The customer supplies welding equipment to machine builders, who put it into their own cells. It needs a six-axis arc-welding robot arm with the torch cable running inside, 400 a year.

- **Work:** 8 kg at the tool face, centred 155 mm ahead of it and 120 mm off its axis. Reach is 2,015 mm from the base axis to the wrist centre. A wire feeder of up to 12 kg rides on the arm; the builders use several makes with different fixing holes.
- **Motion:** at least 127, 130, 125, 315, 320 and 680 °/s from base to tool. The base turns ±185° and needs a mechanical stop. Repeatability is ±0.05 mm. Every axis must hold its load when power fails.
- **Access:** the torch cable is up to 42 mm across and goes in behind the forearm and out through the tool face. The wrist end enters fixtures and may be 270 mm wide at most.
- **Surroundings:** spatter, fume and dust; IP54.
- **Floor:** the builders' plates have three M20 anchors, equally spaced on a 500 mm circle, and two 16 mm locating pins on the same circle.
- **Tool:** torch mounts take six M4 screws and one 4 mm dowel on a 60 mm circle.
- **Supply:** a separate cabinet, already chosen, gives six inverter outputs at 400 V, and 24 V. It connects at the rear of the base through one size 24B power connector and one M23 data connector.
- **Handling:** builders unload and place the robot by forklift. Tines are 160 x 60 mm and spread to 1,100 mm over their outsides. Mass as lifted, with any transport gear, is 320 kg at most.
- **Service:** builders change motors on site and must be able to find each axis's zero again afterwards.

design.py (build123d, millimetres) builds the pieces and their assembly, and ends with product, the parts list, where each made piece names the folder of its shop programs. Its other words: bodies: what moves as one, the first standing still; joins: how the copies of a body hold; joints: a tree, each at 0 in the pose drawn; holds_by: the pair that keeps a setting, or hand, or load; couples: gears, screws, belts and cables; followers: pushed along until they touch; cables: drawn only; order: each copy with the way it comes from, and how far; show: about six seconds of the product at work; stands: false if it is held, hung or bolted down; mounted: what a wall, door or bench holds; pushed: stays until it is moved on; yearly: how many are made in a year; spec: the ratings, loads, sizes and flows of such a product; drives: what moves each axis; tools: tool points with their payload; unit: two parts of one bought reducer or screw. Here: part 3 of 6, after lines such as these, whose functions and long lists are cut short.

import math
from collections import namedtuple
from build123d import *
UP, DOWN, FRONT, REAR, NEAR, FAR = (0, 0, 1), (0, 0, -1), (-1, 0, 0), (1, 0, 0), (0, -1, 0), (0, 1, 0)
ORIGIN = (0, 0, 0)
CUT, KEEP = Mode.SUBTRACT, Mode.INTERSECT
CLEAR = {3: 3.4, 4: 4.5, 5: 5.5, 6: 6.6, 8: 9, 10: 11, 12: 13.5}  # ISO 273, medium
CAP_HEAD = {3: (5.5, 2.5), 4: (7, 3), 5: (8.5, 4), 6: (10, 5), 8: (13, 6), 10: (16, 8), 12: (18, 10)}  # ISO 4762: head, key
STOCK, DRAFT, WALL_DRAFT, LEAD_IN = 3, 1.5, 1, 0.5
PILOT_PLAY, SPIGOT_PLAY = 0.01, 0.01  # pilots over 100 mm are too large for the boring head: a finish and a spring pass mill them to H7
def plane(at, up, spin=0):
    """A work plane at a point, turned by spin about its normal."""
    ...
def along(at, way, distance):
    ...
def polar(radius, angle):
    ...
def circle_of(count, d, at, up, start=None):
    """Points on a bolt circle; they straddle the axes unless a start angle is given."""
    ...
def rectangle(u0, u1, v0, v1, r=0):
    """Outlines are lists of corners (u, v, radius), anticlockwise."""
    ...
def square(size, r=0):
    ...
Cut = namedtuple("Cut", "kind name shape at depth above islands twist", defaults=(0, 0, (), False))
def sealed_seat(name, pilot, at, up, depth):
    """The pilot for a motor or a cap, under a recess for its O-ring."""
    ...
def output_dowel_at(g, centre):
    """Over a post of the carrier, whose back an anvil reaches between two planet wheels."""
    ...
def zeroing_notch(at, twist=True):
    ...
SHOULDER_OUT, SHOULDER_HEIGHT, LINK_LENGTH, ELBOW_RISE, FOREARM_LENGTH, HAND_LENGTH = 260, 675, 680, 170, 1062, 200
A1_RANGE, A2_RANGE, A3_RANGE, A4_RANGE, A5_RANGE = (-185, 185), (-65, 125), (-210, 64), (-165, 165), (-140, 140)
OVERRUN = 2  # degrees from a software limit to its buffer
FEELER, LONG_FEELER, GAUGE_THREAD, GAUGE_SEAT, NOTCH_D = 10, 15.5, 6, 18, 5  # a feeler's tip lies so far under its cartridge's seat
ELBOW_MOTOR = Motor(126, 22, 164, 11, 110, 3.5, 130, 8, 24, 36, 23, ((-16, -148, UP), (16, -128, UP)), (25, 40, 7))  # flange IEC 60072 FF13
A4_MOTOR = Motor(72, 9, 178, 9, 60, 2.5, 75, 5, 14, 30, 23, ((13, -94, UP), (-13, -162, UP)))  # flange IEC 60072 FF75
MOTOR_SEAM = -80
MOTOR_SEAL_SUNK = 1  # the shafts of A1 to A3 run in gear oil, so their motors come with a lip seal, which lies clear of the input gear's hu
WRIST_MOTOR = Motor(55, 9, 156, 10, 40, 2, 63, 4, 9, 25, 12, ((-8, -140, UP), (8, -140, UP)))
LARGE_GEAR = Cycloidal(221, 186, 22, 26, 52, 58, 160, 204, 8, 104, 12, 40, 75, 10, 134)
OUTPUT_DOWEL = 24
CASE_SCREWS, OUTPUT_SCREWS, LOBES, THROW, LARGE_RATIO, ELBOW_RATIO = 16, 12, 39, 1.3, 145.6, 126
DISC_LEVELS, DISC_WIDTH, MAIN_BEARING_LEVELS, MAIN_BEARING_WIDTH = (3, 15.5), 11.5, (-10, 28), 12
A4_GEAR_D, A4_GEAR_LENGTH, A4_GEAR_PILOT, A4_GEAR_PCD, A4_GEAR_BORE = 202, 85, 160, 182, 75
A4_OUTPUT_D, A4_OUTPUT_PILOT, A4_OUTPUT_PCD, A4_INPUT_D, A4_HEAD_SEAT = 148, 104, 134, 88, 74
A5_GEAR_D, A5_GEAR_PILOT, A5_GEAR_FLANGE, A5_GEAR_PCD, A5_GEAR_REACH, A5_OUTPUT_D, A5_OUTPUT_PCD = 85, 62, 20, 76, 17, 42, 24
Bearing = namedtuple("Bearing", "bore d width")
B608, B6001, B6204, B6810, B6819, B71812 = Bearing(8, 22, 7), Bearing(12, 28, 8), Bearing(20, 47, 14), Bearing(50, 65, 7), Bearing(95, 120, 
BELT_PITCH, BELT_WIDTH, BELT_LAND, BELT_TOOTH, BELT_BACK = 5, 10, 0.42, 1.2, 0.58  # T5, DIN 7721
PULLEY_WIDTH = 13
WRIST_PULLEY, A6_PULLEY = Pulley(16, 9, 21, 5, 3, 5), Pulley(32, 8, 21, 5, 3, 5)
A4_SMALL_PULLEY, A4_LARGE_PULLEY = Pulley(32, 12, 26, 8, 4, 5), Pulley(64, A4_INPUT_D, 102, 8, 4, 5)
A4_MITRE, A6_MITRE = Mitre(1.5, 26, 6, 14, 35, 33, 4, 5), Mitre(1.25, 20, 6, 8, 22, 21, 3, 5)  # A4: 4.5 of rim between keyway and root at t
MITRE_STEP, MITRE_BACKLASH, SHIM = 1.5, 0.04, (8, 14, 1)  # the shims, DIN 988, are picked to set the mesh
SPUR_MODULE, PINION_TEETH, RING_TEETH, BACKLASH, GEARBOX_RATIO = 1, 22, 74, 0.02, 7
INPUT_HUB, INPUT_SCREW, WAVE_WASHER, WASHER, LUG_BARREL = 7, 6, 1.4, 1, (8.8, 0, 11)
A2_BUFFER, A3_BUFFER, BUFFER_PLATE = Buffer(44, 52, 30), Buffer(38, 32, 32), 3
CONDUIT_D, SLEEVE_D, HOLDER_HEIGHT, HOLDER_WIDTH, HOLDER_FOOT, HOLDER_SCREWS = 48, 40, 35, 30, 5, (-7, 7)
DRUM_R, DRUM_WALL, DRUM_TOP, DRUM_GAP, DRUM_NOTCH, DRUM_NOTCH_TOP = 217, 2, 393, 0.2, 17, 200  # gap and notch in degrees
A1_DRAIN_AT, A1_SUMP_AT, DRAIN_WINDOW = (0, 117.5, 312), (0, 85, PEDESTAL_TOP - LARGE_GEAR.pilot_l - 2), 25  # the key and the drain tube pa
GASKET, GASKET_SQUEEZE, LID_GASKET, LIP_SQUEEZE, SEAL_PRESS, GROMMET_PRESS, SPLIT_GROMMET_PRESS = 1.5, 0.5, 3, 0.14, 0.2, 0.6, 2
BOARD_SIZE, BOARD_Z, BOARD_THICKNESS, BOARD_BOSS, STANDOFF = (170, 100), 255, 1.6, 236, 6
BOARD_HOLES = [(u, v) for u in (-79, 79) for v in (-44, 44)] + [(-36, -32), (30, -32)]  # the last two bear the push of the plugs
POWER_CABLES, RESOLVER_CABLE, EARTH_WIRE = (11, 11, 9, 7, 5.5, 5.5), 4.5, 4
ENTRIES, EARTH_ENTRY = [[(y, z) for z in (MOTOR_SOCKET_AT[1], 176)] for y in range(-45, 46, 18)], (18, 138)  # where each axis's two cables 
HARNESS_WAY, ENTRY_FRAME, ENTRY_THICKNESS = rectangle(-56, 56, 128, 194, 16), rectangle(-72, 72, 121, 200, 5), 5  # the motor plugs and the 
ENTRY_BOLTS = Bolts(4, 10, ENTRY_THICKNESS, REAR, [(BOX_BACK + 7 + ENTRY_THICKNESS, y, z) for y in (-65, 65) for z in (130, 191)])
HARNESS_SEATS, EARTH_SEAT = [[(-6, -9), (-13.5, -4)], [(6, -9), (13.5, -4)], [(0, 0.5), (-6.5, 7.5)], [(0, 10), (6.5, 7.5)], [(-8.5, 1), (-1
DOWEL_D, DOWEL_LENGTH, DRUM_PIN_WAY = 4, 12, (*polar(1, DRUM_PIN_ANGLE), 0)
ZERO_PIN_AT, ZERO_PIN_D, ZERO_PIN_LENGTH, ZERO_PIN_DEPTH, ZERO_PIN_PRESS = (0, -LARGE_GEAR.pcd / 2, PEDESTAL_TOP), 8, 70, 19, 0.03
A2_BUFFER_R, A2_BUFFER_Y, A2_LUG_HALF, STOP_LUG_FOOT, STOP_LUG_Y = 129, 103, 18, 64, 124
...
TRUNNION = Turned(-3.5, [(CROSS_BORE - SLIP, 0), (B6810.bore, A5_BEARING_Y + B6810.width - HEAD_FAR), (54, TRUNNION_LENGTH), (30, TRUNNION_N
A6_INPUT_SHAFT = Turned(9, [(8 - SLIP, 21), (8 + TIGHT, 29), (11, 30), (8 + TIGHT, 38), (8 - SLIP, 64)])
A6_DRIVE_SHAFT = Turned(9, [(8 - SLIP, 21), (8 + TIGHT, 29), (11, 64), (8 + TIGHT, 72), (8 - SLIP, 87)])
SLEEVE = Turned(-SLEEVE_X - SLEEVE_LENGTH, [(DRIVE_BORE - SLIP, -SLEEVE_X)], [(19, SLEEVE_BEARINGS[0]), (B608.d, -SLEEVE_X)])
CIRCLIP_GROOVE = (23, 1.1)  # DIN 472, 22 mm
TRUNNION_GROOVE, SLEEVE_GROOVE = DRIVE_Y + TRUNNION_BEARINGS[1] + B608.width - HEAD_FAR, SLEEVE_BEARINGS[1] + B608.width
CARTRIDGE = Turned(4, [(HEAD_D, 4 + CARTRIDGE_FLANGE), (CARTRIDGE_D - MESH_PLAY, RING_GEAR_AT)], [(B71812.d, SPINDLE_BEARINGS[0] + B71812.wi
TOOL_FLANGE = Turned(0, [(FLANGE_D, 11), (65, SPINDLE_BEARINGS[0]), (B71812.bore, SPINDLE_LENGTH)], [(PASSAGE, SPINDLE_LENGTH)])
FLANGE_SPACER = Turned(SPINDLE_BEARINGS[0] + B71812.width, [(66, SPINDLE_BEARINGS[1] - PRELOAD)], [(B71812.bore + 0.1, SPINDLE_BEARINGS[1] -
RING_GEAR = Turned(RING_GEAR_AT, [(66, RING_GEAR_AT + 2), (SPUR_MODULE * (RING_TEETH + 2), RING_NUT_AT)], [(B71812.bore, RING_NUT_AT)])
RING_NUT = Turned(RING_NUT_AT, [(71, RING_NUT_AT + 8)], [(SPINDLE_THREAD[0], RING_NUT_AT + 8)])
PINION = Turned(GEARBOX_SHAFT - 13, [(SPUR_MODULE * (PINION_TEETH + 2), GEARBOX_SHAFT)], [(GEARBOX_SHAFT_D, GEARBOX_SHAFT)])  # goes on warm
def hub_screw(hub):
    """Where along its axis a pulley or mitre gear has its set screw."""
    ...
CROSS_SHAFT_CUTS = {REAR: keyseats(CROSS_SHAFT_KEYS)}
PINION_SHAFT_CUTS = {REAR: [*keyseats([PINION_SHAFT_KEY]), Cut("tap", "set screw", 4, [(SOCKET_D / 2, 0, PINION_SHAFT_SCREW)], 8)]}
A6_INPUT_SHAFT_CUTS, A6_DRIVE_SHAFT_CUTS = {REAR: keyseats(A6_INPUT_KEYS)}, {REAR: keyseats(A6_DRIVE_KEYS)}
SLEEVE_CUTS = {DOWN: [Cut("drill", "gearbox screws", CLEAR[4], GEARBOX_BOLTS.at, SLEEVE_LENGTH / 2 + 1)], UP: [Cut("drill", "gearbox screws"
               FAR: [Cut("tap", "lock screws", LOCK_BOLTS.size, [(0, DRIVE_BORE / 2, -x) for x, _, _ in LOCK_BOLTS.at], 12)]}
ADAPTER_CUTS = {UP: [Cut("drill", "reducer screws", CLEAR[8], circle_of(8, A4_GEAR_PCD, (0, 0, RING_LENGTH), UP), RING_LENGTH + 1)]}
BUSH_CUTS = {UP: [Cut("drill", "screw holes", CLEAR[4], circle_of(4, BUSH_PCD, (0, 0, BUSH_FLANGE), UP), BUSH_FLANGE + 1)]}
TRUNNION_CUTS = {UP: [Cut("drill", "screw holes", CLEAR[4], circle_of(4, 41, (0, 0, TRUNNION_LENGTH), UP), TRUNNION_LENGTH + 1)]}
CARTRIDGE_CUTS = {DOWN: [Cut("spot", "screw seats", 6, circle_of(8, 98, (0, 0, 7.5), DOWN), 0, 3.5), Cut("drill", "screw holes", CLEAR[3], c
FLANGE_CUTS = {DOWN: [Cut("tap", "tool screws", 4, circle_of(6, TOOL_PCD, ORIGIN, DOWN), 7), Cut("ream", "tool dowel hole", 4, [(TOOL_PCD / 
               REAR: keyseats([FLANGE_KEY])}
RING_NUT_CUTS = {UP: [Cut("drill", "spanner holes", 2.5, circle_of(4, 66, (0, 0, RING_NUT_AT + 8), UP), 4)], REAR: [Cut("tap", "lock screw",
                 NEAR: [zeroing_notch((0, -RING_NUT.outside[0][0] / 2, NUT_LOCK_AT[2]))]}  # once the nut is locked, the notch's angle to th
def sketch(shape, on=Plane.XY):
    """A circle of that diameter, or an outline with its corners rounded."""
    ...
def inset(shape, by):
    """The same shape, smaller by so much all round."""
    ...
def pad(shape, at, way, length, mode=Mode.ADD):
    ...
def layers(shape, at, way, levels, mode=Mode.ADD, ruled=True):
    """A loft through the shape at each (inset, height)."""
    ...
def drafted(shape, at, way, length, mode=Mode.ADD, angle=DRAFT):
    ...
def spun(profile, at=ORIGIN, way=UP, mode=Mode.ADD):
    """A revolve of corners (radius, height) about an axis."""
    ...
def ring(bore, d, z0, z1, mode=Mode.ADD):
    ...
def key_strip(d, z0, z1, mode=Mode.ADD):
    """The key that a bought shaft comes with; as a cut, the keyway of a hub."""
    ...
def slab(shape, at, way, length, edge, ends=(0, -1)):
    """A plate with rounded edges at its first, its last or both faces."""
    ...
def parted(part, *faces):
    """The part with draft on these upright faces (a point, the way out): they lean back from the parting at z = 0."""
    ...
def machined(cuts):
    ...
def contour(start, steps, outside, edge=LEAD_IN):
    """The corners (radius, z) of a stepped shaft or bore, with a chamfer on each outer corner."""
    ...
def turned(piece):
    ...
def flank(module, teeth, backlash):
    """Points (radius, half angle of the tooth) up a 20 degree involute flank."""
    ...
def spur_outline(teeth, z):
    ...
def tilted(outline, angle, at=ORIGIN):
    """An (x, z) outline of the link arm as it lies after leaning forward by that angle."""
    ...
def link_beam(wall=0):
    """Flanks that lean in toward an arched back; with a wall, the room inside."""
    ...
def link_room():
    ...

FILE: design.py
def link_skin():
    with BuildPart() as link:
        add(link_beam())
        drafted(A2_HUB_D, (0, LINK_INSIDE, 0), NEAR, LINK_INSIDE - A2_OUTPUT_Y + PILOT_DEPTH + STOCK)
        drafted(A3_HUB_D, (0, LINK_INSIDE, LINK_LENGTH), NEAR, LINK_INSIDE - A3_OUTPUT_Y + PILOT_DEPTH + STOCK)
        half = A2_LUG_HALF + 0.3
        drafted([(-half, 85, 0), (half, 85, 0), (half, 163, 6), (10, 172, 6), (-10, 172, 6), (-half, 163, 6)], (0, LINK_INSIDE, 0), NEAR, LINK_INSIDE - A2_OUTPUT_Y + PILOT_DEPTH, angle=1)  # buffer lugs
        half = A3_LUG_HALF + 0.3
        drafted(rectangle(-half, half, -134, -101, 3), (0, LINK_INSIDE, LINK_LENGTH), NEAR, A3_LUG_HEIGHT, angle=1)
        drafted(FLANK_BOSS, (0, LINK_INSIDE, 0), FAR, FLANK_BOSS_DEPTH, angle=3)
        for z in HOLDER_Z:
            drafted(rectangle(-21, 21, -24, 24, 3), (0, 254, z), FAR, HOLDER_Y + STOCK - 254, angle=0.8)
    return link.part


def make_link_arm():
    with BuildPart() as link:
        add(link_skin())
        add(link_room(), mode=CUT)
        machined(LINK_CUTS)
    return link.part


def link_cover(d, bolts, z, hole=0):
    with BuildPart() as cover:
        with BuildSketch():
            Circle(d / 2)
            with Locations([(p[0], p[2] - z) for p in bolts.at]):
                Circle(CLEAR[bolts.size] / 2, mode=CUT)
            if hole:
                Circle(hole / 2, mode=CUT)
        extrude(amount=COVER_THICKNESS)
    return cover.part


def make_shoulder_cover():
    return link_cover(A2_COVER_D, A2_COVER_BOLTS, 0)


def make_elbow_cover():
    return link_cover(A3_COVER_D, A3_COVER_BOLTS, LINK_LENGTH, SWIVEL_THREAD + 0.4)  # carries the hose's swivel


def conduit_line():
    with BuildLine(Plane.XZ.offset(-CONDUIT_Y)) as line:
        Line((0, CONDUIT_TOP), (0, CONDUIT_KNEE))
        bend = CenterArc((CONDUIT_BEND_R, CONDUIT_KNEE), CONDUIT_BEND_R, 180, CONDUIT_BEND)
        PolarLine(bend @ 1, CONDUIT_TAIL, CONDUIT_BEND - 90)
    return line.wire()


def make_conduit():
    with BuildPart() as conduit:
        with BuildSketch(plane((0, CONDUIT_Y, CONDUIT_TOP), DOWN)):
            Circle(CONDUIT_D / 2)
            Circle(CONDUIT_D / 2 - CONDUIT_WALL, mode=CUT)
        sweep(path=conduit_line())
    return conduit.part


# ================================================================ Arm
def belt_tunnel(r_axis, r_shaft, x):
    """The outline round both A4 pulleys."""
    lean = math.degrees(math.asin((r_axis - r_shaft) / A4_BELT_SPAN))
    (u0, v0), (u1, v1) = polar(r_shaft, 90 + lean), polar(r_axis, 90 + lean)
    with BuildSketch(plane((x, *A4_APEX[1:]), REAR, A4_BELT_ANGLE)) as outline:
        with BuildLine():
            ThreePointArc((u0, v0), (-r_shaft, 0), (u0, -v0))
            ThreePointArc((A4_BELT_SPAN + u1, v1), (A4_BELT_SPAN + r_axis, 0), (A4_BELT_SPAN + u1, -v1))
            for side in (-1, 1):
                Line((u0, side * v0), (A4_BELT_SPAN + u1, side * v1))
        make_face()
    return outline.sketch


def arm_skin():
    reach = A3_LUG_HALF + A3_BUFFER.height
    folded = tilted([(-reach, -136, 3), (-reach, -72, 0)], -A3_RANGE[1] - OVERRUN)
    raised = tilted([(reach, -72, 0), (reach, -136, 3)], -A3_RANGE[0] + OVERRUN)
    with BuildPart() as arm:
        extrude(belt_tunnel(80, 45, TUNNEL_FRONT - 7), TUNNEL_REAR - TUNNEL_FRONT + 10)
        pad([(TUNNEL_FRONT - 2, -200), (TUNNEL_REAR - 1, -200), (TUNNEL_REAR + 2.6, 0), (TUNNEL_FRONT - 5.6, 0)], ORIGIN, UP, 300, KEEP)
        with BuildSketch(Plane.XY.offset(ELBOW_RISE)):  # dome
            with BuildLine():
                Polyline(DOME[-1], (ARM_REAR + STOCK + 1.5, 0), (ARM_FRONT - 7, 0), (ARM_FRONT - STOCK, DOME_R))
                Spline((ARM_FRONT - STOCK, DOME_R), *DOME)
            make_face()
        revolve(axis=Axis((0, 0, ELBOW_RISE), REAR))
        spun([(0, A3_MOTOR_Y - STOCK), (BARREL_R - 0.4, A3_MOTOR_Y - STOCK, 3), (BARREL_R, 0), (BARREL_R - 2, BARREL_FAR, 4), (0, BARREL_FAR)], ORIGIN, FAR)
        web = [(-80, -40, 0), (40, 60, 0), (-32, 132, 0), (ARM_FRONT - 4, 132, 0), (ARM_FRONT - 4, 26, 10), (-98, 10, 20)]
        drafted(web, ORIGIN, FAR, 56)
        drafted(web, ORIGIN, NEAR, 7)
        drafted([*folded, *raised, (folded[0][0], raised[1][1], 3)], ORIGIN, FAR, STOP_LUG_Y + STOCK, angle=1)  # end stops of A3
        drafted(rectangle(-18, 11, 72, A3_GAUGE_AT[2] + 4.5, 4), ORIGIN, FAR, A3_GAUGE_AT[1] + GAUGE_SEAT / 2 + 1, angle=1)  # ear for the gauge cartridge
        outrigger = [(70, 10, 0), (OUTRIGGER + STOCK, 10, 4), (OUTRIGGER + STOCK, 84, 5), (70, 84, 10)]
        drafted(outrigger, ORIGIN, FAR, 32)
        drafted(outrigger, ORIGIN, NEAR, 22)
    return arm.part


def arm_room():
    with BuildPart() as room:
        spun([(0, ARM_FRONT - 10), (77, ARM_FRONT - 10), (77, -112), (90, -102, 6), (86, -66, 50), (62, -33, 20), (32, -31), (32, ARM_REAR + 10), (0, ARM_REAR + 10)], (0, 0, ELBOW_RISE), REAR)
        extrude(belt_tunnel(62, 28.5, A4_BELT_X - 9), 19)
        pad([(-126, 34, 6), (-98, 34, 6), (-72, 70, 20), (-46, 92, 8), (-46, 130, 0), (-108, 130, 0), (-108, 66, 6), (-126, 62, 6)], (0, 3, 0), FAR, 38)  # way for the wrist leads
    return room.part


def arm_casting():
    with BuildPart() as arm:
        add(arm_skin())
        spun([(0, 8), (48, 8, 4), (49, 34), (63, 34), (64, 55), (78, 55), (80, 130), (0, 130)], ORIGIN, FAR, CUT)
    return arm.part


def make_arm_housing():
    with BuildPart() as arm:
        add(arm_casting())
        add(arm_room(), mode=CUT)
        machined(ARM_CUTS)
    return arm.part


BEVEL_CUTS = {
    FRONT: [Cut("mill", "nose face", square(90, 12), [(BEVEL_FRONT, 0, 8)], 0, STOCK), *sealed_seat("nose cap", BEVEL_ROOM, (BEVEL_FRONT, 0, 0), FRONT, REAR_BEARING - B6001.width - 1 - BEVEL_FRONT),
            Cut("seat", "bearing seat", B6001.d, [(REAR_BEARING - B6001.width - 1, 0, 0)], B6001.width + 1 + WAVE_WASHER), Cut("seat", "seal seat", CROSS_SEAL[1], [(REAR_BEARING + WAVE_WASHER, 0, 0)], 9),
            Cut("drill", "through screws", BEVEL_HOLES, NOSE_JOINT, 40)],
    REAR: [Cut("mill", "spigot face", 110, [(BEVEL_REAR + 3, 0, 0)], 0, 14), Cut("mill", "joint face", 110, [(BEVEL_REAR, 0, 0)], 0, 3, [(BEVEL_SPIGOT - 0.04, ORIGIN)]),
           Cut("drill", "through screws", BEVEL_HOLES, BEVEL_BOLTS.mouths(), 29)],
    **{way: [Cut("spot", "plug seat", 20, [at], 0, 4), Cut("tap", "oil plug", 14, [at], 16)] for way, at in BEVEL_PLUGS.items()},
    DOWN: [Cut("mill", "motor face", NECK_FLANGE + 20, [(0, 0, -NECK_LENGTH)], 0, STOCK + 2), Cut("seat", "motor pilot", A4_MOTOR.pilot, [(0, 0, -NECK_LENGTH)], 4),
           Cut("spot", "dry room", DRY_ROOM, [(0, 0, 4 - NECK_LENGTH)], NECK_LENGTH - 4 - NECK_SEAL_AT),
           Cut("seat", "bearing and seal seat", B6204.d, [(0, 0, -NECK_SEAL_AT)], NECK_SEAL_AT - NECK_BEARING), Cut("spot", "gear passage", GEAR_PASSAGE, [(0, 0, -NECK_BEARING)], 23), A4_MOTOR_BOLTS.taps("motor screws")],
    FAR: [Cut("mill", "flat toward the adapter ring", rectangle(-46, 46, -60, 56, 10), [(0, BEVEL_FLAT, 0)], 0, 4)],
    NECK_WAY: [Cut("tap", "way to the set screw", NECK_PLUG, [NECK_PLUG_AT], 11, 1), Cut("drill", "weep hole", WEEP_HOLE, [WEEP_AT], 23, 1)]}
NOSE_CUTS = {
    REAR: [Cut("mill", "spigot face", 110, [(BEVEL_FRONT + 3, 0, 0)], 0, STOCK + 2), Cut("mill", "joint face", 110, [(BEVEL_FRONT, 0, 0)], 0, 3, [(BEVEL_ROOM - 0.04, ORIGIN)]),
           Cut("mill", "room for the gear's hub", A4_MITRE.hub + 3, [(BEVEL_FRONT + 3, 0, 0)], 5),
           Cut("seat", "bearing seat", B6001.d, [(BEVEL_FRONT - 2, 0, 0)], BEVEL_FRONT - 2 - NOSE_BEARING), Cut("drill", "through screws", BEVEL_HOLES, NOSE_JOINT, NOSE_FLANGE + 2)],
    FRONT: [Cut("spot", "screw seats", 15, NOSE_SEATS, 0, 3)], FAR: [Cut("mill", "flat toward the adapter ring", rectangle(-56, -18, -45, 45, 10), [(0, BEVEL_FLAT, 0)], 0, STOCK)]}

def bevel_casting():
    with BuildPart() as housing:
        drafted(square(BEVEL_SIZE + 1, 9), ORIGIN, FRONT, STOCK - BEVEL_FRONT, angle=1)
        drafted(square(BEVEL_SIZE + 1, 9), ORIGIN, REAR, BEVEL_REAR + 3 + STOCK, angle=1)
        drafted([(-44, -42, 41), (33, -42, 30), (33, 42, 30), (-44, 42, 41)], ORIGIN, REAR, BEVEL_REAR + 2 + STOCK, angle=1)  # round rear half
        spun([(0, -NECK_LENGTH - STOCK), (NECK_FLANGE / 2, -NECK_LENGTH - STOCK), (NECK_FLANGE / 2, 11 - NECK_LENGTH, 3), (NECK_D / 2, 13 - NECK_LENGTH, 3), (NECK_D / 2 - 2, -28), (0, -28)])
        for k in (0, 1, 3, 4, 5, 6, 7):  # ribs, with none toward the reducer; every second one takes a motor screw
            pad(rib(43.5 if k % 2 else 39, 13 if k % 2 else 8, 45 * k), (0, 0, 5 - NECK_LENGTH), UP, NECK_LENGTH - 44)
    return housing.part


def rib(reach, width, angle):
    return tilted(rectangle(20, reach, -width / 2, width / 2, width / 2 - 0.5), angle)


def make_bevel_housing():
    with BuildPart() as housing:
        add(bevel_casting())
        machined(BEVEL_CUTS)
    return housing.part


def nose_casting():
    back = BEVEL_FRONT + 3 + STOCK
    with BuildPart() as nose:
        drafted(square(BEVEL_SIZE, 9), (back, 0, 0), FRONT, back - BEVEL_FRONT + NOSE_FLANGE + 1)
        spun([(0, -BEVEL_FRONT), (29, -BEVEL_FRONT), (26, 72, 80), (18, -NOSE_TIP, 9), (0, -NOSE_TIP)], ORIGIN, FRONT)
        drafted(B6001.d - 4, (back, 0, 0), FRONT, back - NOSE_BEARING + NOSE_RELIEF, CUT, 1)
    return nose.part


def make_nose_cap():
    with BuildPart() as nose:
        add(nose_casting())
        machined(NOSE_CUTS)
    return nose.part


def make_rear_plate():
    with BuildPart() as plate:
        with BuildSketch():
            add(sketch(REAR_OUTLINE))
            with Locations([p[1:] for p in REAR_BOLTS.at]):
                Circle(CLEAR[6] / 2, mode=CUT)
            with Locations(FEEDER_HOLES):
                Circle(CLEAR[8] / 2, mode=CUT)
            with Locations([p[1:] for p in FEEDER_BOLTS.at]):
                Circle(CLEAR[FEEDER_BOLTS.size] / 2, mode=CUT)
        extrude(amount=REAR_PLATE)
    return plate.part


def make_feeder_plate():
    with BuildPart() as plate:
        with BuildSketch():
            add(sketch(FEEDER_OUTLINE))
            with Locations([p[1:] for p in FEEDER_BOLTS.at]):
                Circle(FEEDER_BOLTS.size / 2, mode=CUT)
        extrude(amount=REAR_PLATE)
    return plate.part


def turned_piece(steps, cuts=None, groove=None):
    with BuildPart() as piece:
        turned(steps)
        if groove:
            ring(0, CIRCLIP_GROOVE[0], groove, groove + CIRCLIP_GROOVE[1], CUT)
        machined(cuts or {})
    return piece.part


def make_adapter_ring():
    return turned_piece(ADAPTER_RING, ADAPTER_CUTS)


def make_liner_bush():
    return turned_piece(LINER_BUSH, BUSH_CUTS)


def make_a4_cross_shaft():
    return turned_piece(CROSS_SHAFT, CROSS_SHAFT_CUTS)


def make_a4_pinion_shaft():
    with BuildPart() as shaft:
        turned(PINION_SHAFT)
        key_strip(A4_MOTOR.shaft, SOCKET_KEYWAY_FROM, NECK_LENGTH, CUT)
        machined(PINION_SHAFT_CUTS)
    return shaft.part


def make_lead_guide():
    inner, outer = GUIDE_BORE / 2, GUIDE_D / 2
    with BuildPart() as guide:  # stands still with the arm, and keeps the wrist leads off the pulley and the reducer's turning bore
        spun([(inner, -GUIDE_FLANGE), (BUSH_D / 2, -GUIDE_FLANGE), (BUSH_D / 2, 0), (outer, 0), (outer, GUIDE_LENGTH, 0.9), (inner, GUIDE_LENGTH, 0.9)])
        with BuildSketch(Plane.YZ.rotated((0, 0, -LEAD_ANGLE))):
            add(sketch(GUIDE_WINDOW))
        extrude(amount=GUIDE_D, mode=CUT)
        with PolarLocations(BUSH_PCD / 2, 4, 45):
            Hole(CLEAR[BUSH_BOLTS.size] / 2)
    return guide.part


# ================================================================ Forearm and fork
def make_forearm_tube():
    with BuildPart() as tube:
        spun(TUBE_OUTSIDE + TUBE_INSIDE[::-1])
        machined(TUBE_CUTS)
    return tube.part


def make_liner():
    with BuildPart() as liner:  # keeps the torch cable from the motor leads
        ring(LINER_BORE, LINER_D, 0, LINER_LENGTH)
    return liner.part


def cheek():
    with BuildPart() as side:
        add(parted(slab(CHEEK, (0, CHEEK_INSIDE, 0), FAR, CHEEK_FACE + STOCK - CHEEK_INSIDE, 7, ends=[0]), ((0, CHEEK_INSIDE, 0), NEAR)))
        drafted(inset(CHEEK, CHEEK_RIM), (0, CHEEK_FACE + STOCK, 0), NEAR, CHEEK_FACE + STOCK - CHEEK_FLOOR - 1.6, CUT, 2)
        for x, z in COVER_POSTS:
            drafted(15, (x, CHEEK_FLOOR, z), FAR, CHEEK_FACE + STOCK - CHEEK_FLOOR, angle=2)
        for way, height in ((UP, 58), (DOWN, 11)):
            drafted(CHEEK_BLEND, ORIGIN, way, height, angle=WALL_DRAFT)
    return side.part


def root_web():
    with BuildPart() as web:
        pad(ROOT_WEB, (FORK_ROOT - ROOT_WALL + WEB_FACES[0], 0, 0), REAR, WEB_FACES[1] - WEB_FACES[0])
    return web.part


def fork_casting():
    root, (inner, outer) = (FORK_ROOT - ROOT_WALL, 0, 0), BARREL_RIB_Y
    with BuildPart() as fork:
        with Locations(Rot(0, 0, 0), Rot(180, 0, 0)):
            add(cheek())
        r, (x0, x1) = CROSS_HOLE / 2, CROSS_WALL_X
        add(parted(slab(CROSS_WALL, (x0, 0, 0), REAR, x1 - x0, 6), ((x0, 0, 0), FRONT), ((x1, 0, 0), REAR)))
        spun([(0, x0 - 1), (r + 4, x0 - 1), (r, x0 + 3, 4), (r, x1 - 12, 12), (r + 9, x1 + 1), (0, x1 + 1)], ORIGIN, REAR, CUT)  # eye for the torch cable
        add(parted(slab(COLLAR_D, root, REAR, ROOT_WALL + ROOT_STOCK, 4, ends=[0]), (root, FRONT), ((FORK_ROOT + ROOT_STOCK, 0, 0), REAR)))
        add(parted(root_web(), (along(root, REAR, WEB_FACES[0]), FRONT), (along(root, REAR, WEB_FACES[1]), REAR)))
        spun([(0, 47.3), (44.5, 48.2, 2), (44.5, 52), (47, 53), (47.5, CHEEK_FLOOR - 1), (0, CHEEK_FLOOR - 1)], ORIGIN, NEAR)  # stepped barrel for the A5 reducer
        add(parted(slab(BARREL_RIB, (0, inner, 0), NEAR, inner - outer, 2), ((0, inner, 0), FAR), ((0, outer, 0), NEAR)))
        pad(A5_GEAR_PILOT - 2 * STOCK, ORIGIN, NEAR, CHEEK_FACE, CUT)
        pad(A5_GEAR_D - 5, (0, A5_SEAT_Y - STOCK, 0), NEAR, 30, CUT)
        drafted(POINTER, (0, 0, A5_GAUGE_AT[2] + 8), DOWN, 16, angle=WALL_DRAFT)  # lug for the gauge cartridge
        spun([(0, HEAD_FAR + 1.5), (37, HEAD_FAR + 2.2, 2), (39, CHEEK_INSIDE + 1), (0, CHEEK_INSIDE + 1)], ORIGIN, FAR)
        pad(A5_SEAL[1] - 2 * STOCK, ORIGIN, FAR, CHEEK_FACE, CUT)
    return fork.part


def make_fork():
    with BuildPart() as fork:
        add(fork_casting())
        machined(FORK_CUTS)
    return fork.part


def laid_flat(outline):
    """A cheek's outline as seen from outside."""
    return [(u, -v, r) for u, v, r in outline[::-1]]


def cover_skin():
    with BuildPart() as cover:
        layers(laid_flat(CHEEK), ORIGIN, UP, COVER_CROWN, ruled=False)
    return cover.part


def cover_room():
    with BuildPart() as room:  # for the belt
        layers(laid_flat(CHEEK), ORIGIN, UP, COVER_ROOM, ruled=False)
        for x, z in COVER_POSTS:
            drafted(17, (x, -z, COVER_ROOM[-1][1] + 1), DOWN, COVER_ROOM[-1][1] + 6, CUT, 2)
    return room.part


def make_fork_cover():
    with BuildPart() as cover:
        add(cover_skin())
        add(cover_room(), mode=CUT)
        machined(COVER_CUTS)
    return cover.part


def cheek_frame(outline, thickness, pins=()):
    with BuildPart() as frame:
        pad(laid_flat(outline), ORIGIN, UP, thickness)
        pad(laid_flat(inset(CHEEK, CHEEK_RIM)), ORIGIN, UP, thickness, CUT)
        for x, z in pins:
            pad(SIDE_PIN[0] + 0.3, (x, -z, 0), UP, thickness, CUT)
    return frame.part


def make_cover_gasket():
    return cheek_frame(CHEEK, GASKET)  # self-adhesive closed-cell foam, soft enough for the cover's overhung tip to squeeze


def make_side_plate():
    return cheek_frame(SIDE_OUTLINE, SIDE_PLATE, SIDE_PINS)


def make_motor_plate():
    with BuildPart() as plate:
        with BuildSketch():
            add(sketch(MOTOR_PLATE_OUTLINE))
            Circle(WRIST_MOTOR.pilot / 2 + 0.15, mode=CUT)
            with PolarLocations(WRIST_MOTOR.pcd / 2, 4, 45):
                Circle(CLEAR[4] / 2, mode=CUT)
            with PolarLocations(MOTOR_EAR, 2):  # slots to tension the belt
                SlotCenterToCenter(BELT_TAKE_UP, CLEAR[4], mode=CUT)
        extrude(amount=MOTOR_PLATE)
    return plate.part


# ================================================================ Wrist head
def head_section(x, near, far, half, r):
    lean = half * math.tan(math.radians(DRAFT))
    return sketch([(far, 0, 0), (far - lean, half, r), (near + lean, half, r), (near, 0, 0), (near + lean, -half, r), (far - lean, -half, r)], Plane.YZ.offset(x))


def head_barrel():
    wide, high = BARREL_SECTION
    with BuildPart() as barrel:  # oval, over the A6 drive
        spun([(0, -166), (0.55 * high, -166, 14), (high, -122, 70), (high - 2, HEAD_REAR + STOCK), (0, HEAD_REAR + STOCK + 1.5)], ORIGIN, REAR)
        scale(by=(1, wide / high, 1), about=ORIGIN)
    return barrel.part


def head_nose():
    with BuildPart() as nose:
        spun([(0, HEAD_FRONT - STOCK - 1), (HEAD_D / 2, HEAD_FRONT - STOCK - 1), (HEAD_D / 2 + 0.5, -168, 10), (45, -146), (0, -146)], ORIGIN, REAR)
    return nose.part


def head_wedge():
    with BuildPart() as wedge:
        layers(HEAD_BOSS, (0, HEAD_BOSS_Y, 0), FAR, [(0, 0), (-5, 18)])
    return wedge.part


def head_hub():
    with BuildPart() as hub:
        spun([(0, 26), (43, 26), (43, STOCK + 1 - HEAD_NEAR), (0, STOCK + 1 - HEAD_NEAR)], ORIGIN, NEAR)
    return hub.part


def head_skin():
    with BuildPart() as head:
        with Locations(A6_APEX):
            add(head_barrel())
        loft([head_section(*row) for row in HEAD_ROWS], ruled=True)
        add(parted(head_nose(), ((HEAD_FRONT - STOCK - 1, 0, 0), FRONT)))
        add(parted(head_wedge(), ((HEAD_BOSS[0][0], HEAD_BOSS_Y, 0), NEAR)))
        add(parted(head_hub(), ((0, HEAD_NEAR - STOCK - 1, 0), NEAR)))
        spun([(0, DRIVE_Y), (28, DRIVE_Y), (27, HEAD_FAR + STOCK), (0, HEAD_FAR + STOCK + 1)], ORIGIN, FAR)
    return head.part


def head_slot():
    with BuildPart() as slot:  # the torch cable swings in it
        for way in (UP, DOWN):
            drafted(HEAD_SLOT, ORIGIN, way, 70, angle=-DRAFT)
        with Locations(A6_APEX):
            add(head_barrel(), mode=CUT)
        spun([(0, -0.4), (CROSS_BORE / 2 + 5, 0.1), (CROSS_BORE / 2 + 5, DRIVE_Y), (0, DRIVE_Y)], (0, CAP_BOSS_Y, 0), FAR, CUT)  # boss for the sealing cap
    return slot.part


def head_room():
    with BuildPart() as room:  # the cored bores
        pad(PASSAGE + 2, (HEAD_FRONT - 10, 0, 0), REAR, 104)
        pad(SPINDLE_CORE, (HEAD_FRONT - 10, 0, 0), REAR, 76)
        pad(DRIVE_BORE - 5, (GEARBOX_X + STOCK, DRIVE_Y, 0), REAR, 170)
        pad(CROSS_BORE - 8, ORIGIN, FAR, HEAD_FAR + 10)
    return room.part


def make_wrist_head():
    with BuildPart() as head:
        add(head_skin())
        add(head_slot(), mode=CUT)
        add(head_room(), mode=CUT)
        machined(HEAD_CUTS)
    return head.part


def make_clamp_plate():
    with BuildPart() as plate:
        with BuildSketch():
            Circle(CLAMP_PLATE_D / 2)
            with PolarLocations(A5_OUTPUT_PCD / 2, A5_OUTPUT_SCREWS, 180 / A5_OUTPUT_SCREWS):
                Circle(CLEAR[A5_OUTPUT_BOLTS.size] / 2, mode=CUT)
        extrude(amount=CLAMP_PLATE)
    return plate.part


def make_trunnion():
    return turned_piece(TRUNNION, TRUNNION_CUTS, TRUNNION_GROOVE)


def make_a6_input_shaft():
    return turned_piece(A6_INPUT_SHAFT, A6_INPUT_SHAFT_CUTS)


def make_a6_drive_shaft():
    return turned_piece(A6_DRIVE_SHAFT, A6_DRIVE_SHAFT_CUTS)


def make_bearing_sleeve():
    return turned_piece(SLEEVE, SLEEVE_CUTS, SLEEVE_GROOVE)


def make_bearing_cartridge():
    return turned_piece(CARTRIDGE, CARTRIDGE_CUTS)


def make_tool_flange():
    return turned_piece(TOOL_FLANGE, FLANGE_CUTS)


def make_flange_spacer():
    return turned_piece(FLANGE_SPACER, {})  # the ring nut draws both inner rings tight against it


def make_ring_nut():
    return turned_piece(RING_NUT, RING_NUT_CUTS)


def make_ring_gear():
    hub, teeth_at = RING_GEAR.outside[0]
    with BuildPart() as gear:
        extrude(spur_outline(RING_TEETH, teeth_at), RING_NUT_AT - teeth_at, dir=UP)
        ring(0, hub, RING_GEAR_AT, teeth_at)
        spun([(0, RING_GEAR_AT), *contour(RING_GEAR_AT, RING_GEAR.inside, False), (0, RING_NUT_AT)], mode=CUT)
        key_strip(B71812.bore, RING_GEAR_AT, RING_NUT_AT, CUT)
    return gear.part


def make_spur_pinion():
    with BuildPart() as gear:
        extrude(spur_outline(PINION_TEETH, PINION.start), GEARBOX_SHAFT - PINION.start, dir=UP)
        spun([(0, PINION.start), *contour(PINION.start, PINION.inside, False), (0, GEARBOX_SHAFT)], mode=CUT)
        key_strip(GEARBOX_SHAFT_D, PINION.start, GEARBOX_SHAFT, CUT)
    return gear.part


def make_resolver_board():
    with BuildPart() as board:  # its lamp is for service, with the hatch off
        with BuildSketch():
            Rectangle(*BOARD_SIZE)
            with Locations(BOARD_HOLES):
                Circle(1.6, mode=CUT)
        extrude(amount=BOARD_THICKNESS)
    return board.part


# ================================================================ Bought: servomotors (flange at z = 0, shaft up)
def motor_levels(m):
    """Where the winding, the brake and the resolver lie in the housing."""
    return [(-m.length * low, -m.length * high) for low, high in ((0.62, 0.14), (0.84, 0.73), (0.95, 0.87))]


def motor_seal_level(m):
    return m.pilot_l - MOTOR_SEAL_SUNK - m.seal[2]


def motor_sockets(m):
    """The mouth of the power socket and of the resolver socket, and the way each faces."""
    return [(along((x, m.size / 2 + 0.8 * m.plug, z), way, 1.1 * m.plug), way) for x, z, way in m.sockets]


def make_motor_housing(m):
    a, b = m.size / 2, m.size / 2 - m.corner
    with BuildPart() as housing:
        pad(square(m.size, m.size / 14), ORIGIN, DOWN, m.flange)
        pad([(a, -b), (a, b), (b, a), (-b, a), (-a, b), (-a, -b), (-b, -a), (b, -a)], ORIGIN, DOWN, m.length)
        spun(contour(0, [(m.pilot - SPIGOT_PLAY, m.pilot_l)], True)[2:] + [(0, m.pilot_l), (0, 0), ((m.pilot - SPIGOT_PLAY) / 2, 0)])
        if m in (ELBOW_MOTOR, A4_MOTOR):  # corner flutes over the screws, and a cap over the resolver
            reach = CAP_HEAD[m.screw][0] / 2 + 1
            for k in range(4):
                corner = polar(m.pcd / 2, 45)[0] - reach
                pad(tilted(rectangle(corner, m.size, corner, m.size, reach - 1), 90 * k), (0, 0, -m.flange), DOWN, m.length, CUT)
            spun([(0, 0), (0.2 * m.size, 0), (0.18 * m.size, 6), (0.1 * m.size, 6), (0.1 * m.size, 3), (0, 3)], (0, 0, -m.length), DOWN)
            for at in circle_of(4, 0.28 * m.size, (0, 0, -m.length - 6), DOWN):  # the cap's screw heads
                pad(0.055 * m.size, at, DOWN, 2)
                pad(hexagon(0.025 * m.size), along(at, DOWN, 2), UP, 1.5, CUT)
        if m == A4_MOTOR:  # seam round the stator's case
            with BuildSketch(Plane.XY.offset(MOTOR_SEAM)) as seam:
                add(sketch(square(m.size + 2)))
                add(sketch(square(m.size - 1)), mode=CUT)
            extrude(seam.sketch, 1, mode=CUT)
        if m == WRIST_MOTOR:  # grooves along the case
            for u, v in ((u, v) for u in (-a, a) for v in (-9, 9)):
                pad(2.5, (u, v, -m.flange), DOWN, m.length, CUT)
        for at in circle_of(4, m.pcd, ORIGIN, UP):
            pad(m.screw if m == WRIST_MOTOR else CLEAR[m.screw], at, DOWN, m.flange, CUT)
        for (x, z, _), (mouth, way), coding in zip(m.sockets, motor_sockets(m), (-1, 1)):
            pad(0.8 * m.plug, (x, a - 1, z), FAR, mouth[1] - a + 1)
            pad(m.plug + 1, mouth, way, -1.6 * m.plug)
            pad(m.plug, mouth, way, 0.35 * m.plug)
            pad(m.plug / 2, along(mouth, way, 0.35 * m.plug), way, coding * m.plug / 4, CUT if coding < 0 else Mode.ADD)  # the power insert is sunk, the signal insert proud
        for low, high in motor_levels(m):
            ring(0, 0.8 * m.size, low, high, CUT)
        ring(0, m.shaft + 1.04, -0.96 * m.length, m.pilot_l, CUT)  # the two shaft bearings are drawn as part of the end shields
        if m.seal:
            ring(0, m.seal[1], motor_seal_level(m), m.pilot_l, CUT)
    return housing.part


def make_motor_stator(m):
    low, high = motor_levels(m)[0]
    with BuildPart() as stator:
        ring(0.5 * m.size, 0.8 * m.size, low + 0.06 * m.length, high - 0.06 * m.length)
        spun(rectangle(0.27 * m.size, 0.37 * m.size, low + 1, high - 1, 0.04 * m.size))  # end windings
    return stator.part


def make_motor_brake(m):
    low, high = motor_levels(m)[1]
    with BuildPart() as brake:
        ring(m.shaft + 6, 0.8 * m.size, low, high)
        ring(0, 0.62 * m.size, high - 7, high - 3, CUT)
    return brake.part


def make_motor_resolver(m):
    low, high = motor_levels(m)[2]
    with BuildPart() as resolver:
        ring(m.shaft + 11, m.shaft + 28, low, high - 1)
    return resolver.part


def make_motor_rotor(m):
    winding, brake, resolver = motor_levels(m)
    with BuildPart() as rotor:
        turned(Turned(resolver[0] + 1, [(m.shaft + 10, resolver[1] - 1), (m.shaft + 1, brake[1] - 6.7), (0.6 * m.size, brake[1] - 3.3), (m.shaft + 1, winding[0] + 0.05), (m.shaft + 6, winding[0] + 0.06 * m.length),
                                        (0.49 * m.size, winding[1] - 0.06 * m.length), (m.shaft + 6, winding[1] - 0.05), (m.shaft + 1, m.pilot_l), (m.shaft, m.shaft_l)]))
        key_strip(m.shaft, 8, m.shaft_l - (LEAD_IN if m == WRIST_MOTOR else 4))
    return rotor.part


def make_plug(size, signal=False):
    with BuildPart() as plug:  # keyed round plug with its coupling nut; a power plug can't enter a signal socket
        turned(Turned(0, [(size + 3, 0.55 * size), (0.85 * size, 1.1 * size)], [(size, 0.35 * size), (0, 1.1 * size)]))
        if signal:
            pad(size / 2 + 0.2, (0, 0, 0.35 * size), UP, size / 4 + 0.2, CUT)
        else:
            pad(size / 2 - 0.2, (0, 0, 0.35 * size), DOWN, size / 4 - 0.2)
    return plug.part


# ================================================================ Bought: cycloidal reducers (seat at z = 0, output up)
def crank_circle(g):
    return 0.295 * g.output


def planet_levels(g):
    return 1 - g.pilot_l, MAIN_BEARING_LEVELS[0] - 2


def make_reducer_case(g):
    with BuildPart() as case:
        turned(Turned(-g.pilot_l, [(g.pilot - SPIGOT_PLAY, 0), (g.d, g.flange), (g.pilot, g.top)], [(g.output + 12, DISC_LEVELS[0] - 1), (g.output + 6, MAIN_BEARING_LEVELS[1]), (g.output + 12, g.top)]))
        ring(g.pilot - 3.2, g.d, -8.4, -5.6, CUT)  # O-ring groove
        with PolarLocations(g.pcd / 2, CASE_SCREWS, 180 / CASE_SCREWS):
            Hole(CLEAR[g.screw] / 2)
        if g == LARGE_GEAR:
            with Locations(ZERO_PIN_AT[:2]):
                Hole(CLEAR[ZERO_PIN_D] / 2)
    return case.part


def make_reducer_carrier(g):
    with BuildPart() as carrier:
        turned(Turned(MAIN_BEARING_LEVELS[1], [(g.output - 12, MAIN_BEARING_LEVELS[1] + MAIN_BEARING_WIDTH), (g.output - SPIGOT_PLAY, g.face)]))
        turned(Turned(MAIN_BEARING_LEVELS[0] - 1.5, [(g.output - 4, MAIN_BEARING_LEVELS[0]), (g.output - 12, DISC_LEVELS[0] - 1)]))
        for at in circle_of(3, 2 * crank_circle(g), ORIGIN, UP):  # posts through the discs
            pad(0.17 * g.output, at, UP, MAIN_BEARING_LEVELS[1] + 1)
        for at in circle_of(3, 2 * crank_circle(g), (0, 0, -g.pilot_l), UP, 0):
            pad(0.1 * g.output, at, UP, g.pilot_l + MAIN_BEARING_LEVELS[1] + 5, CUT)
        Hole(0.16 * g.output)
        with Locations(circle_of(OUTPUT_SCREWS, g.output_pcd, (0, 0, g.face), UP)):
            Hole(g.output_screw / 2, 20.5)
        with Locations(output_dowel_at(g, (0, 0, g.face))):
            Hole(g.dowel / 2, OUTPUT_DOWEL / 2)
    return carrier.part


def make_cycloid_disc(g):
    with BuildPart() as disc:
        with BuildSketch():
            with BuildLine():
                Spline([polar(g.output / 2 + THROW * (-1) ** k, 180 * k / LOBES) for k in range(2 * LOBES)], periodic=True)
            make_face()
            Circle(0.16 * g.output, mode=CUT)
            with PolarLocations(crank_circle(g), 3):
                Circle(0.1 * g.output, mode=CUT)
            with PolarLocations(crank_circle(g), 3, 60):
                Circle(0.085 * g.output + 2 * THROW, mode=CUT)
        extrude(amount=DISC_WIDTH)
    return disc.part

def make_reducer_crank(g):
    with BuildPart() as crank:  # with its planet wheel, drawn at the pitch circle
        ring(0, 0.1 * g.output, planet_levels(g)[0], MAIN_BEARING_LEVELS[1] + 5)
        ring(0, 2 * crank_circle(g) - 0.15 * g.output - 0.2, *planet_levels(g))
        for side, z in zip((1, -1), DISC_LEVELS):
            pad(0.2 * g.output, (side * THROW, 0, z), UP, DISC_WIDTH)
    return crank.part


def input_screw_at(m, out=0):
    return 0, m.shaft / 2 + out, m.shaft_l / 2


def make_input_gear(g, m, reach):
    with BuildPart() as gear:  # from the motor's flange; it slides onto the key, and a set screw keeps it there
        turned(Turned(m.pilot_l, [(m.shaft + 2 * INPUT_HUB, m.shaft_l + 4), (0.15 * g.output, reach)], [(m.shaft + SLIP, m.shaft_l), (0, reach)]))
        key_strip(m.shaft, 0, m.shaft_l, CUT)
        pad(INPUT_SCREW, input_screw_at(m, -2), FAR, 2 * INPUT_HUB, CUT)
    return gear.part


def make_ring(bore, d, width):
    with BuildPart() as plain:
        ring(bore, d, 0, width)
    return plain.part


def make_cable_seal(hole, length, leads):
    with BuildPart() as seal:  # a split insert that grips each lead; drawn shut and unsqueezed, with its holes as the leads stretch them
        turned(Turned(0, [(hole + SPLIT_GROMMET_PRESS, length)]))
        for at, d in leads:
            with Locations(at):
                Hole(d / 2)
    return seal.part


def make_link_grommet():
    leads = [lead for seats, power in zip(HARNESS_SEATS[2:], POWER_CABLES[2:]) for lead in zip(seats, (power, RESOLVER_CABLE))]
    return make_cable_seal(LINK_CABLE_HOLE, 35, [*leads, (EARTH_SEAT, EARTH_WIRE)])


def make_arm_grommet():
    return make_cable_seal(ARM_LEAD_HOLE, 15, [((u, v), d) for u in (-ARM_LEAD_STEP, ARM_LEAD_STEP) for v, d in ((ARM_LEAD_STEP, POWER_CABLES[-1]), (-ARM_LEAD_STEP, RESOLVER_CABLE))])


def make_fork_grommet():
    return make_cable_seal(FORK_LEAD_HOLE, 13, [((FORK_LEAD_STEP, 0), POWER_CABLES[-1]), ((-FORK_LEAD_STEP, 0), RESOLVER_CABLE)])


def make_entry_frame():
    with BuildPart() as frame:  # parts along both rows of holes, so that the finished leads are laid into it; drawn shut
        with BuildSketch():
            add(sketch(ENTRY_FRAME))
            for at, d in [(EARTH_ENTRY, EARTH_WIRE), *[hole for pair, power in zip(ENTRIES, POWER_CABLES) for hole in zip(pair, (power, RESOLVER_CABLE))]]:
                with Locations(at):
                    Circle(d / 2, mode=CUT)
            with Locations([p[1:] for p in ENTRY_BOLTS.at]):
                Circle(CLEAR[ENTRY_BOLTS.size] / 2, mode=CUT)
        extrude(amount=ENTRY_THICKNESS)
    return frame.part


def make_blind_grommet():
    with BuildPart() as grommet:
        turned(Turned(-DRUM_WALL - 2, [(DRAIN_WINDOW + 6, -DRUM_WALL), (DRAIN_WINDOW, 0), (DRAIN_WINDOW + 6, 2)], [(DRAIN_WINDOW - 6, 1), (0, 2)]))
    return grommet.part


def make_dowel(d, length):
    with BuildPart() as dowel:
        spun([(0, 0), *contour(0, [(d, length)], True, d / 10), (0, length)])
    return dowel.part


def make_wave_washer():
    sheet = 0.3
    rims = [Edge.make_spline([(*polar(d / 2, a), (WAVE_WASHER - sheet) * (1 + polar(1, 3 * a)[0]) / 2) for a in range(0, 360, 10)], periodic=True) for d in (23, 27.6)]
    with BuildPart() as washer:  # at its working height; 3.4 high when free
        extrude(Face.make_surface_from_curves(*rims), sheet, dir=UP)
    return washer.part


def make_earth_lug():
    with BuildPart() as lug:
        pad(9.5, ORIGIN, UP, WASHER)
        pad([(0, 0), (7, 0), (7, 6), (7 - WASHER, 6), (7 - WASHER, WASHER), (0, WASHER)], (0, -2, 0), FAR, 4)
        pad(5.4, LUG_BARREL, DOWN, 7)
        pad(3.4, LUG_BARREL, DOWN, 6, CUT)
        Hole(2.65)
    return lug.part


def make_lip_seal(bore, seat, width, press=0):
    d = seat + press
    lip = bore / 2 - LIP_SQUEEZE * min((d - bore) / 2, 6)  # drawn free: the shaft spreads it
    with BuildPart() as seal:
        spun([(bore / 2 + 0.6, 0), (d / 2, 0), (d / 2, width), (d / 2 - 1.2, width), (d / 2 - 1.2, 1.2), (bore / 2 + 1.8, 1.2), (bore / 2 + 1.4, width - 1), (lip, width - 1), (lip, width - 2)])
    return seal.part


def make_conduit_grommet():
    with BuildPart() as grommet:
        turned(Turned(-10, [(CONDUIT_D - 2 * CONDUIT_WALL + GROMMET_PRESS, 0), (CONDUIT_D, 2)], [(CONDUIT_D - 8, 2)]))
    return grommet.part


def make_o_ring(bore, cord):
    with BuildPart() as o_ring:
        Torus((bore + cord) / 2, cord / 2)
    return o_ring.part


def bearing_split(b):
    return b.bore + 0.32 * (b.d - b.bore)


def ball_row(b, play=0, mode=Mode.ADD):
    with Locations((0, 0, b.width / 2)):
        Torus((b.bore + b.d) / 4, 0.14 * (b.d - b.bore) + play, mode=mode)


def make_inner_ring(b):
    with BuildPart() as inner:
        ring(b.bore, bearing_split(b), 0, b.width)
        ball_row(b, 0.03, CUT)
    return inner.part


def make_outer_ring(b):
    with BuildPart() as outer:  # with the balls and their shields
        ring(bearing_split(b) + 0.04, b.d, 0.4, b.width - 0.4)
        ring(b.d - 0.3 * (b.d - b.bore), b.d, 0, b.width)
        ball_row(b)
    return outer.part


def main_bearing(g):
    return Bearing(g.output - 12, g.output + 12, MAIN_BEARING_WIDTH)


# ================================================================ Bought: strain wave units and the planetary gearbox (output up)
A4_PULLEY_LEVEL = A4_GEAR_AT[0] - A4_BELT_X
GEARBOX_THREADS = circle_of(4, GEARBOX_PCD, (0, 0, -GEARBOX_LENGTH), UP)


def make_a4_case():
    with BuildPart() as case:  # with the circular spline and the seat for the outer ring of the crossed roller bearing
        turned(Turned(-SPIGOT, [(A4_GEAR_PILOT - SLIP, 0), (A4_GEAR_D, A4_GEAR_LENGTH - 1.5)], [(A4_INPUT_D + 0.04, 10), (128, 32), (140, 58), (A4_OUTPUT_D + 14, A4_GEAR_LENGTH - 1.5)]))
        with Locations(circle_of(8, A4_GEAR_PCD, (0, 0, A4_GEAR_LENGTH), UP)):
            CounterBoreHole(CLEAR[8] / 2, 7.5, A4_GEAR_LENGTH - A4_HEAD_SEAT)
        machined({UP: [zeroing_notch((*A4_GAUGE_AT[:2], A4_GEAR_LENGTH - 1.5))]})
    return case.part


def make_a4_output():
    with BuildPart() as output:  # flexspline and output ring
        turned(Turned(56, [(127, 59), (A4_OUTPUT_D, 64), (A4_OUTPUT_D - 6, 70), (A4_OUTPUT_D, A4_GEAR_LENGTH), (A4_OUTPUT_PILOT - SLIP, A4_GEAR_LENGTH + SPIGOT)],
                      [(A4_GEAR_BORE, A4_GEAR_LENGTH + SPIGOT)]))
        ring(125, 127, 12, 57)
        with Locations(circle_of(12, A4_OUTPUT_PCD, (0, 0, A4_GEAR_LENGTH), UP)):
            Hole(3, 18)
    return output.part


def make_a4_bearing():
    with BuildPart() as bearing:
        ring(A4_OUTPUT_D + 0.04, A4_OUTPUT_D + 14, 58, 76)
        ring(A4_OUTPUT_D - 5.96, A4_OUTPUT_D + 1, 64.02, 69.98)  # the rollers
    return bearing.part


def make_a4_wave_generator():
    with BuildPart() as generator:
        seat = [(A4_INPUT_D, INPUT_BEARING_LEVEL), (B6819.bore + 2 * TIGHT, INPUT_BEARING_LEVEL + B6819.width), (B6819.bore + 6, INPUT_BEARING_LEVEL + B6819.width + 4)]
        turned(Turned(A4_PULLEY_LEVEL - 8, [*seat, (A4_INPUT_D, -8), (A4_INPUT_D + 6, -SPIGOT - 0.05), (A4_INPUT_D, 10.05), (A4_INPUT_D + 6, 13), (124.6, 30)], [(A4_GEAR_BORE + 3, 30)]))
        key_strip(A4_INPUT_D, A4_PULLEY_LEVEL - 6, A4_PULLEY_LEVEL + 14)
    return generator.part


def make_a5_case():
    with BuildPart() as case:  # circular spline, crossed roller bearing and input bearing
        turned(Turned(-27, [(54, -A5_GEAR_FLANGE), (A5_GEAR_D, 0), (A5_GEAR_PILOT - SLIP, 13)], [(10.04, -18), (66, -3), (44, 2), (50.04, 10), (A5_OUTPUT_D + 4.04, 13)]))
        with PolarLocations(A5_GEAR_PCD / 2, 8, 22.5):
            Hole(CLEAR[4] / 2)
    return case.part


def make_a5_output():
    with BuildPart() as output:  # flexspline and output hub
        turned(Turned(-16, [(65.2, -3.5), (43.2, 2.05), (50, 9.95), (A5_OUTPUT_D + 4, 14), (A5_OUTPUT_D - SLIP, A5_GEAR_REACH)], [(63, -5), (0, A5_GEAR_REACH)]))
        with Locations(circle_of(A5_OUTPUT_SCREWS, A5_OUTPUT_PCD, (0, 0, A5_GEAR_REACH), UP)):
            Hole(A5_OUTPUT_BOLTS.size / 2, A5_OUTPUT_THREAD)
        with Locations((A5_DOWEL_AT[0], 0, A5_GEAR_REACH)):
            Hole(DOWEL_D / 2, DOWEL_LENGTH / 2 + 0.3)
    return output.part


def make_a5_wave_generator():
    tip = -A5_SEAT_Y - WRIST_BELT_Y - 12
    with BuildPart() as generator:
        turned(Turned(tip, [(WRIST_PULLEY.bore, -A5_SEAT_Y - WRIST_BELT_Y + PULLEY_WIDTH / 2), (13, -27.05), (10, -17.95), (13, -16), (62.6, -9)]))
        key_strip(WRIST_PULLEY.bore, tip + 1, tip + 17)
    return generator.part


def make_gearbox_case():
    with BuildPart() as case:  # ring gear and both bearing plates
        turned(Turned(-GEARBOX_LENGTH, [(DRIVE_BORE - SLIP, 0), (23, GEARBOX_NOSE)], [(14.04, -28), (32, -14), (12.04, GEARBOX_NOSE)]))
        for at in GEARBOX_THREADS:
            pad(GEARBOX_BOLTS.size, at, UP, 8, CUT)
    return case.part


def make_gearbox_carrier():
    with BuildPart() as carrier:
        turned(Turned(-19, [(30, -14.05), (12, GEARBOX_NOSE + 0.05), (15, PINION.start), (GEARBOX_SHAFT_D + 0.015, GEARBOX_SHAFT)]))
        key_strip(GEARBOX_SHAFT_D, PINION.start + 1.5, GEARBOX_SHAFT - 1.5)
        for at in circle_of(3, 18.6, (0, 0, -26), UP):  # planets
            pad(13, at, UP, 7)
    return carrier.part


def make_gearbox_sun():
    with BuildPart() as sun:  # with a keyed socket
        turned(Turned(-GEARBOX_LENGTH, [(14, -27.95), (17, -26.5), (5.3, -19.1)], [(8, -29), (0, -19.1)]))
        key_strip(8, -GEARBOX_LENGTH, -29, CUT)
    return sun.part


# ================================================================ Bought: belts, pulleys and mitre gears
def pitch_radius(teeth):
    return teeth * BELT_PITCH / (2 * math.pi)


def make_pulley(p):
    r = pitch_radius(p.teeth) - BELT_LAND
    step = lambda length: math.degrees(length / r)
    with BuildPart() as pulley:  # the belt's middle at z = 0, the hub below
        with BuildSketch():
            Polygon([polar(r - deep, 360 * k / p.teeth + step(u)) for k in range(p.teeth) for u, deep in ((-1.5, 0), (-0.9, 1.3), (0.9, 1.3), (1.5, 0))], align=None)
        extrude(amount=PULLEY_WIDTH / 2 - 1, both=True)
        if p == A4_SMALL_PULLEY:  # it slides into its belt, so it has a lead-in cone and no flanges
            drafted(2 * r - 3, (0, 0, PULLEY_WIDTH / 2 - 1), UP, 3, angle=45)
        else:
            for z in (-PULLEY_WIDTH / 2, PULLEY_WIDTH / 2 - 1):
                ring(0, 2 * r + 4, z, z + 1)
        ring(0, p.hub, -PULLEY_WIDTH / 2 - p.hub_l, 1 - PULLEY_WIDTH / 2)
        Hole(p.bore / 2)
        key_strip(p.bore, -PULLEY_WIDTH - p.hub_l, PULLEY_WIDTH, CUT)
        pad(p.screw, (0, 0, hub_screw(p)), REAR, p.hub, CUT)
    return pulley.part


def make_belt(teeth, first, second, span):
    r1, r2 = pitch_radius(first.teeth), pitch_radius(second.teeth)
    lean = math.asin((r1 - r2) / span)
    wrap, run = r1 * (math.pi / 2 + lean), span * math.cos(lean)

    def point(s, out):  # along the upper half, from behind the first pulley
        if s < wrap:
            return polar(r1 + out, 180 - math.degrees(s / r1))
        if s < wrap + run:
            return (r1 + out) * math.sin(lean) + (s - wrap) * math.cos(lean), (r1 + out) * math.cos(lean) - (s - wrap) * math.sin(lean)
        u, v = polar(r2 + out, 90 - math.degrees(lean + (s - wrap - run) / r2))
        return span + u, v

    marks = [(k * BELT_PITCH + u, -BELT_LAND - deep) for k in range(teeth) for u, deep in ((-1.3, 0), (-0.8, BELT_TOOTH), (0.8, BELT_TOOTH), (1.3, 0))]
    upper = [point(s, out) for s, out in marks if 0 < s < teeth * BELT_PITCH / 2]
    (u1, v1), (u2, v2) = point(wrap, BELT_BACK), point(wrap + run, BELT_BACK)
    with BuildPart() as belt:
        with BuildLine() as back:
            ThreePointArc((u1, v1), (-r1 - BELT_BACK, 0), (u1, -v1))
            ThreePointArc((u2, v2), (span + r2 + BELT_BACK, 0), (u2, -v2))
            for side in (-1, 1):
                Line((u1, side * v1), (u2, side * v2))
        extrude(Pos(0, 0, -BELT_WIDTH / 2) * Face(back.wire(), [Wire.make_polygon(upper + [(u, -v) for u, v in upper[::-1]])]), BELT_WIDTH, dir=UP)
    return belt.part


def make_mitre_gear(g):
    r, k = g.module * g.teeth / 2, math.sqrt(0.5)
    toe = 1 - g.face * k / r
    heel = lambda out, across: Vector(r + out * k, across, r - out * k)
    side = [(polar(radius, angle)[0] - r / k, polar(radius, angle)[1]) for radius, angle in flank(g.module, g.teeth / k, MITRE_BACKLASH)]
    side = [(-2.1 * g.module, side[0][1])] + side
    corners = [heel(out, -across) for out, across in side] + [heel(out, across) for out, across in side[::-1]]
    root = heel(-1.25 * g.module, 0)
    with BuildPart() as gear:  # the cones' apex at the origin
        spun([(g.bore / 2, toe * root.Z), (toe * root.X - 0.2, toe * root.Z), (g.hub / 2, g.hub / 2 * root.Z / root.X), (g.hub / 2, g.back - MITRE_STEP),
              (g.bore / 2 + 3.5, g.back - MITRE_STEP), (g.bore / 2 + 3.5, g.back), (g.bore / 2, g.back)])
        with PolarLocations(0, g.teeth):
            add(Solid.make_loft([Wire.make_polygon([c * f for c in corners]) for f in (1, toe)], ruled=True))
        key_strip(g.bore, 0, g.back, CUT)
        pad(g.screw, (0, 0, hub_screw(g)), REAR, g.hub, CUT)
    return gear.part


# ================================================================ Bought: fittings and fasteners
def make_hose():
    ribs = round(HOSE_LINE.length / HOSE_RIB)
    stations = [plane(HOSE_PATH[0], FAR)]
    for t in [(k + f) / ribs for k in range(ribs) for f in (0.25, 0.75, 1)]:
        way, across = HOSE_LINE % t, stations[-1].x_dir
        stations.append(Plane(HOSE_LINE @ t, across - way * across.dot(way), way))
    collar = [stations[0].offset(SWIVEL_Y + level - HOSE_PATH[0][1]) for level in SWIVEL_RIB]  # the swivel's clip locks behind this last rib
    stations = [*collar, *stations, stations[-1].offset(HOSE_PATH[-1][1] - HOSE_END[1] + HOLDER_WIDTH / 2)]
    sizes = [HOSE_D, HOSE_D, CONDUIT_D, CONDUIT_D, *[HOSE_D, HOSE_D, CONDUIT_D] * ribs, CONDUIT_D]
    outside = [Edge.make_circle(d / 2, at) for d, at in zip(sizes, stations)]
    inside = [Edge.make_circle(HOSE_BORE / 2, at) for at in (stations[0], *stations[3::3], stations[-1])]
    ends = [Face(Wire(outside[k]), [Wire(inside[k])]) for k in (0, -1)]
    with BuildPart() as hose:
        add(Solid(Shell([Face.make_surface_from_curves(a, b) for rings in (outside, inside) for a, b in zip(rings, rings[1:])] + ends)))
    return hose.part


def make_swivel_body():
    mouth, thread_r = HOSE_BORE / 2, SWIVEL_THREAD / 2
    with BuildPart() as body:  # with a rounded mouth for the leads; its seal is left out
        spun([(mouth, -SWIVEL_STUD, 8), (thread_r, -SWIVEL_STUD), (thread_r, 0), (38, 0), (38, 13, 2), (29.1, 13), (29.1, 7.1), (32.1, 7.1), (32.1, 0.9), (mouth, 0.9)])
        pad(hexagon(72), (0, 0, -SWIVEL_STUD), UP, 30, KEEP)
    return body.part


def make_swivel_sleeve():
    floor, _, clip = SWIVEL_RIB
    end = HOSE_PATH[0][1] - SWIVEL_Y
    with BuildPart() as sleeve:  # turns with the hose; drawn with its clip shut
        turned(Turned(1, [(64, 7), (58, 13.5), (64, end)], [(HOSE_BORE, floor), (HOSE_D, clip), (CONDUIT_D, end)]))
    return sleeve.part
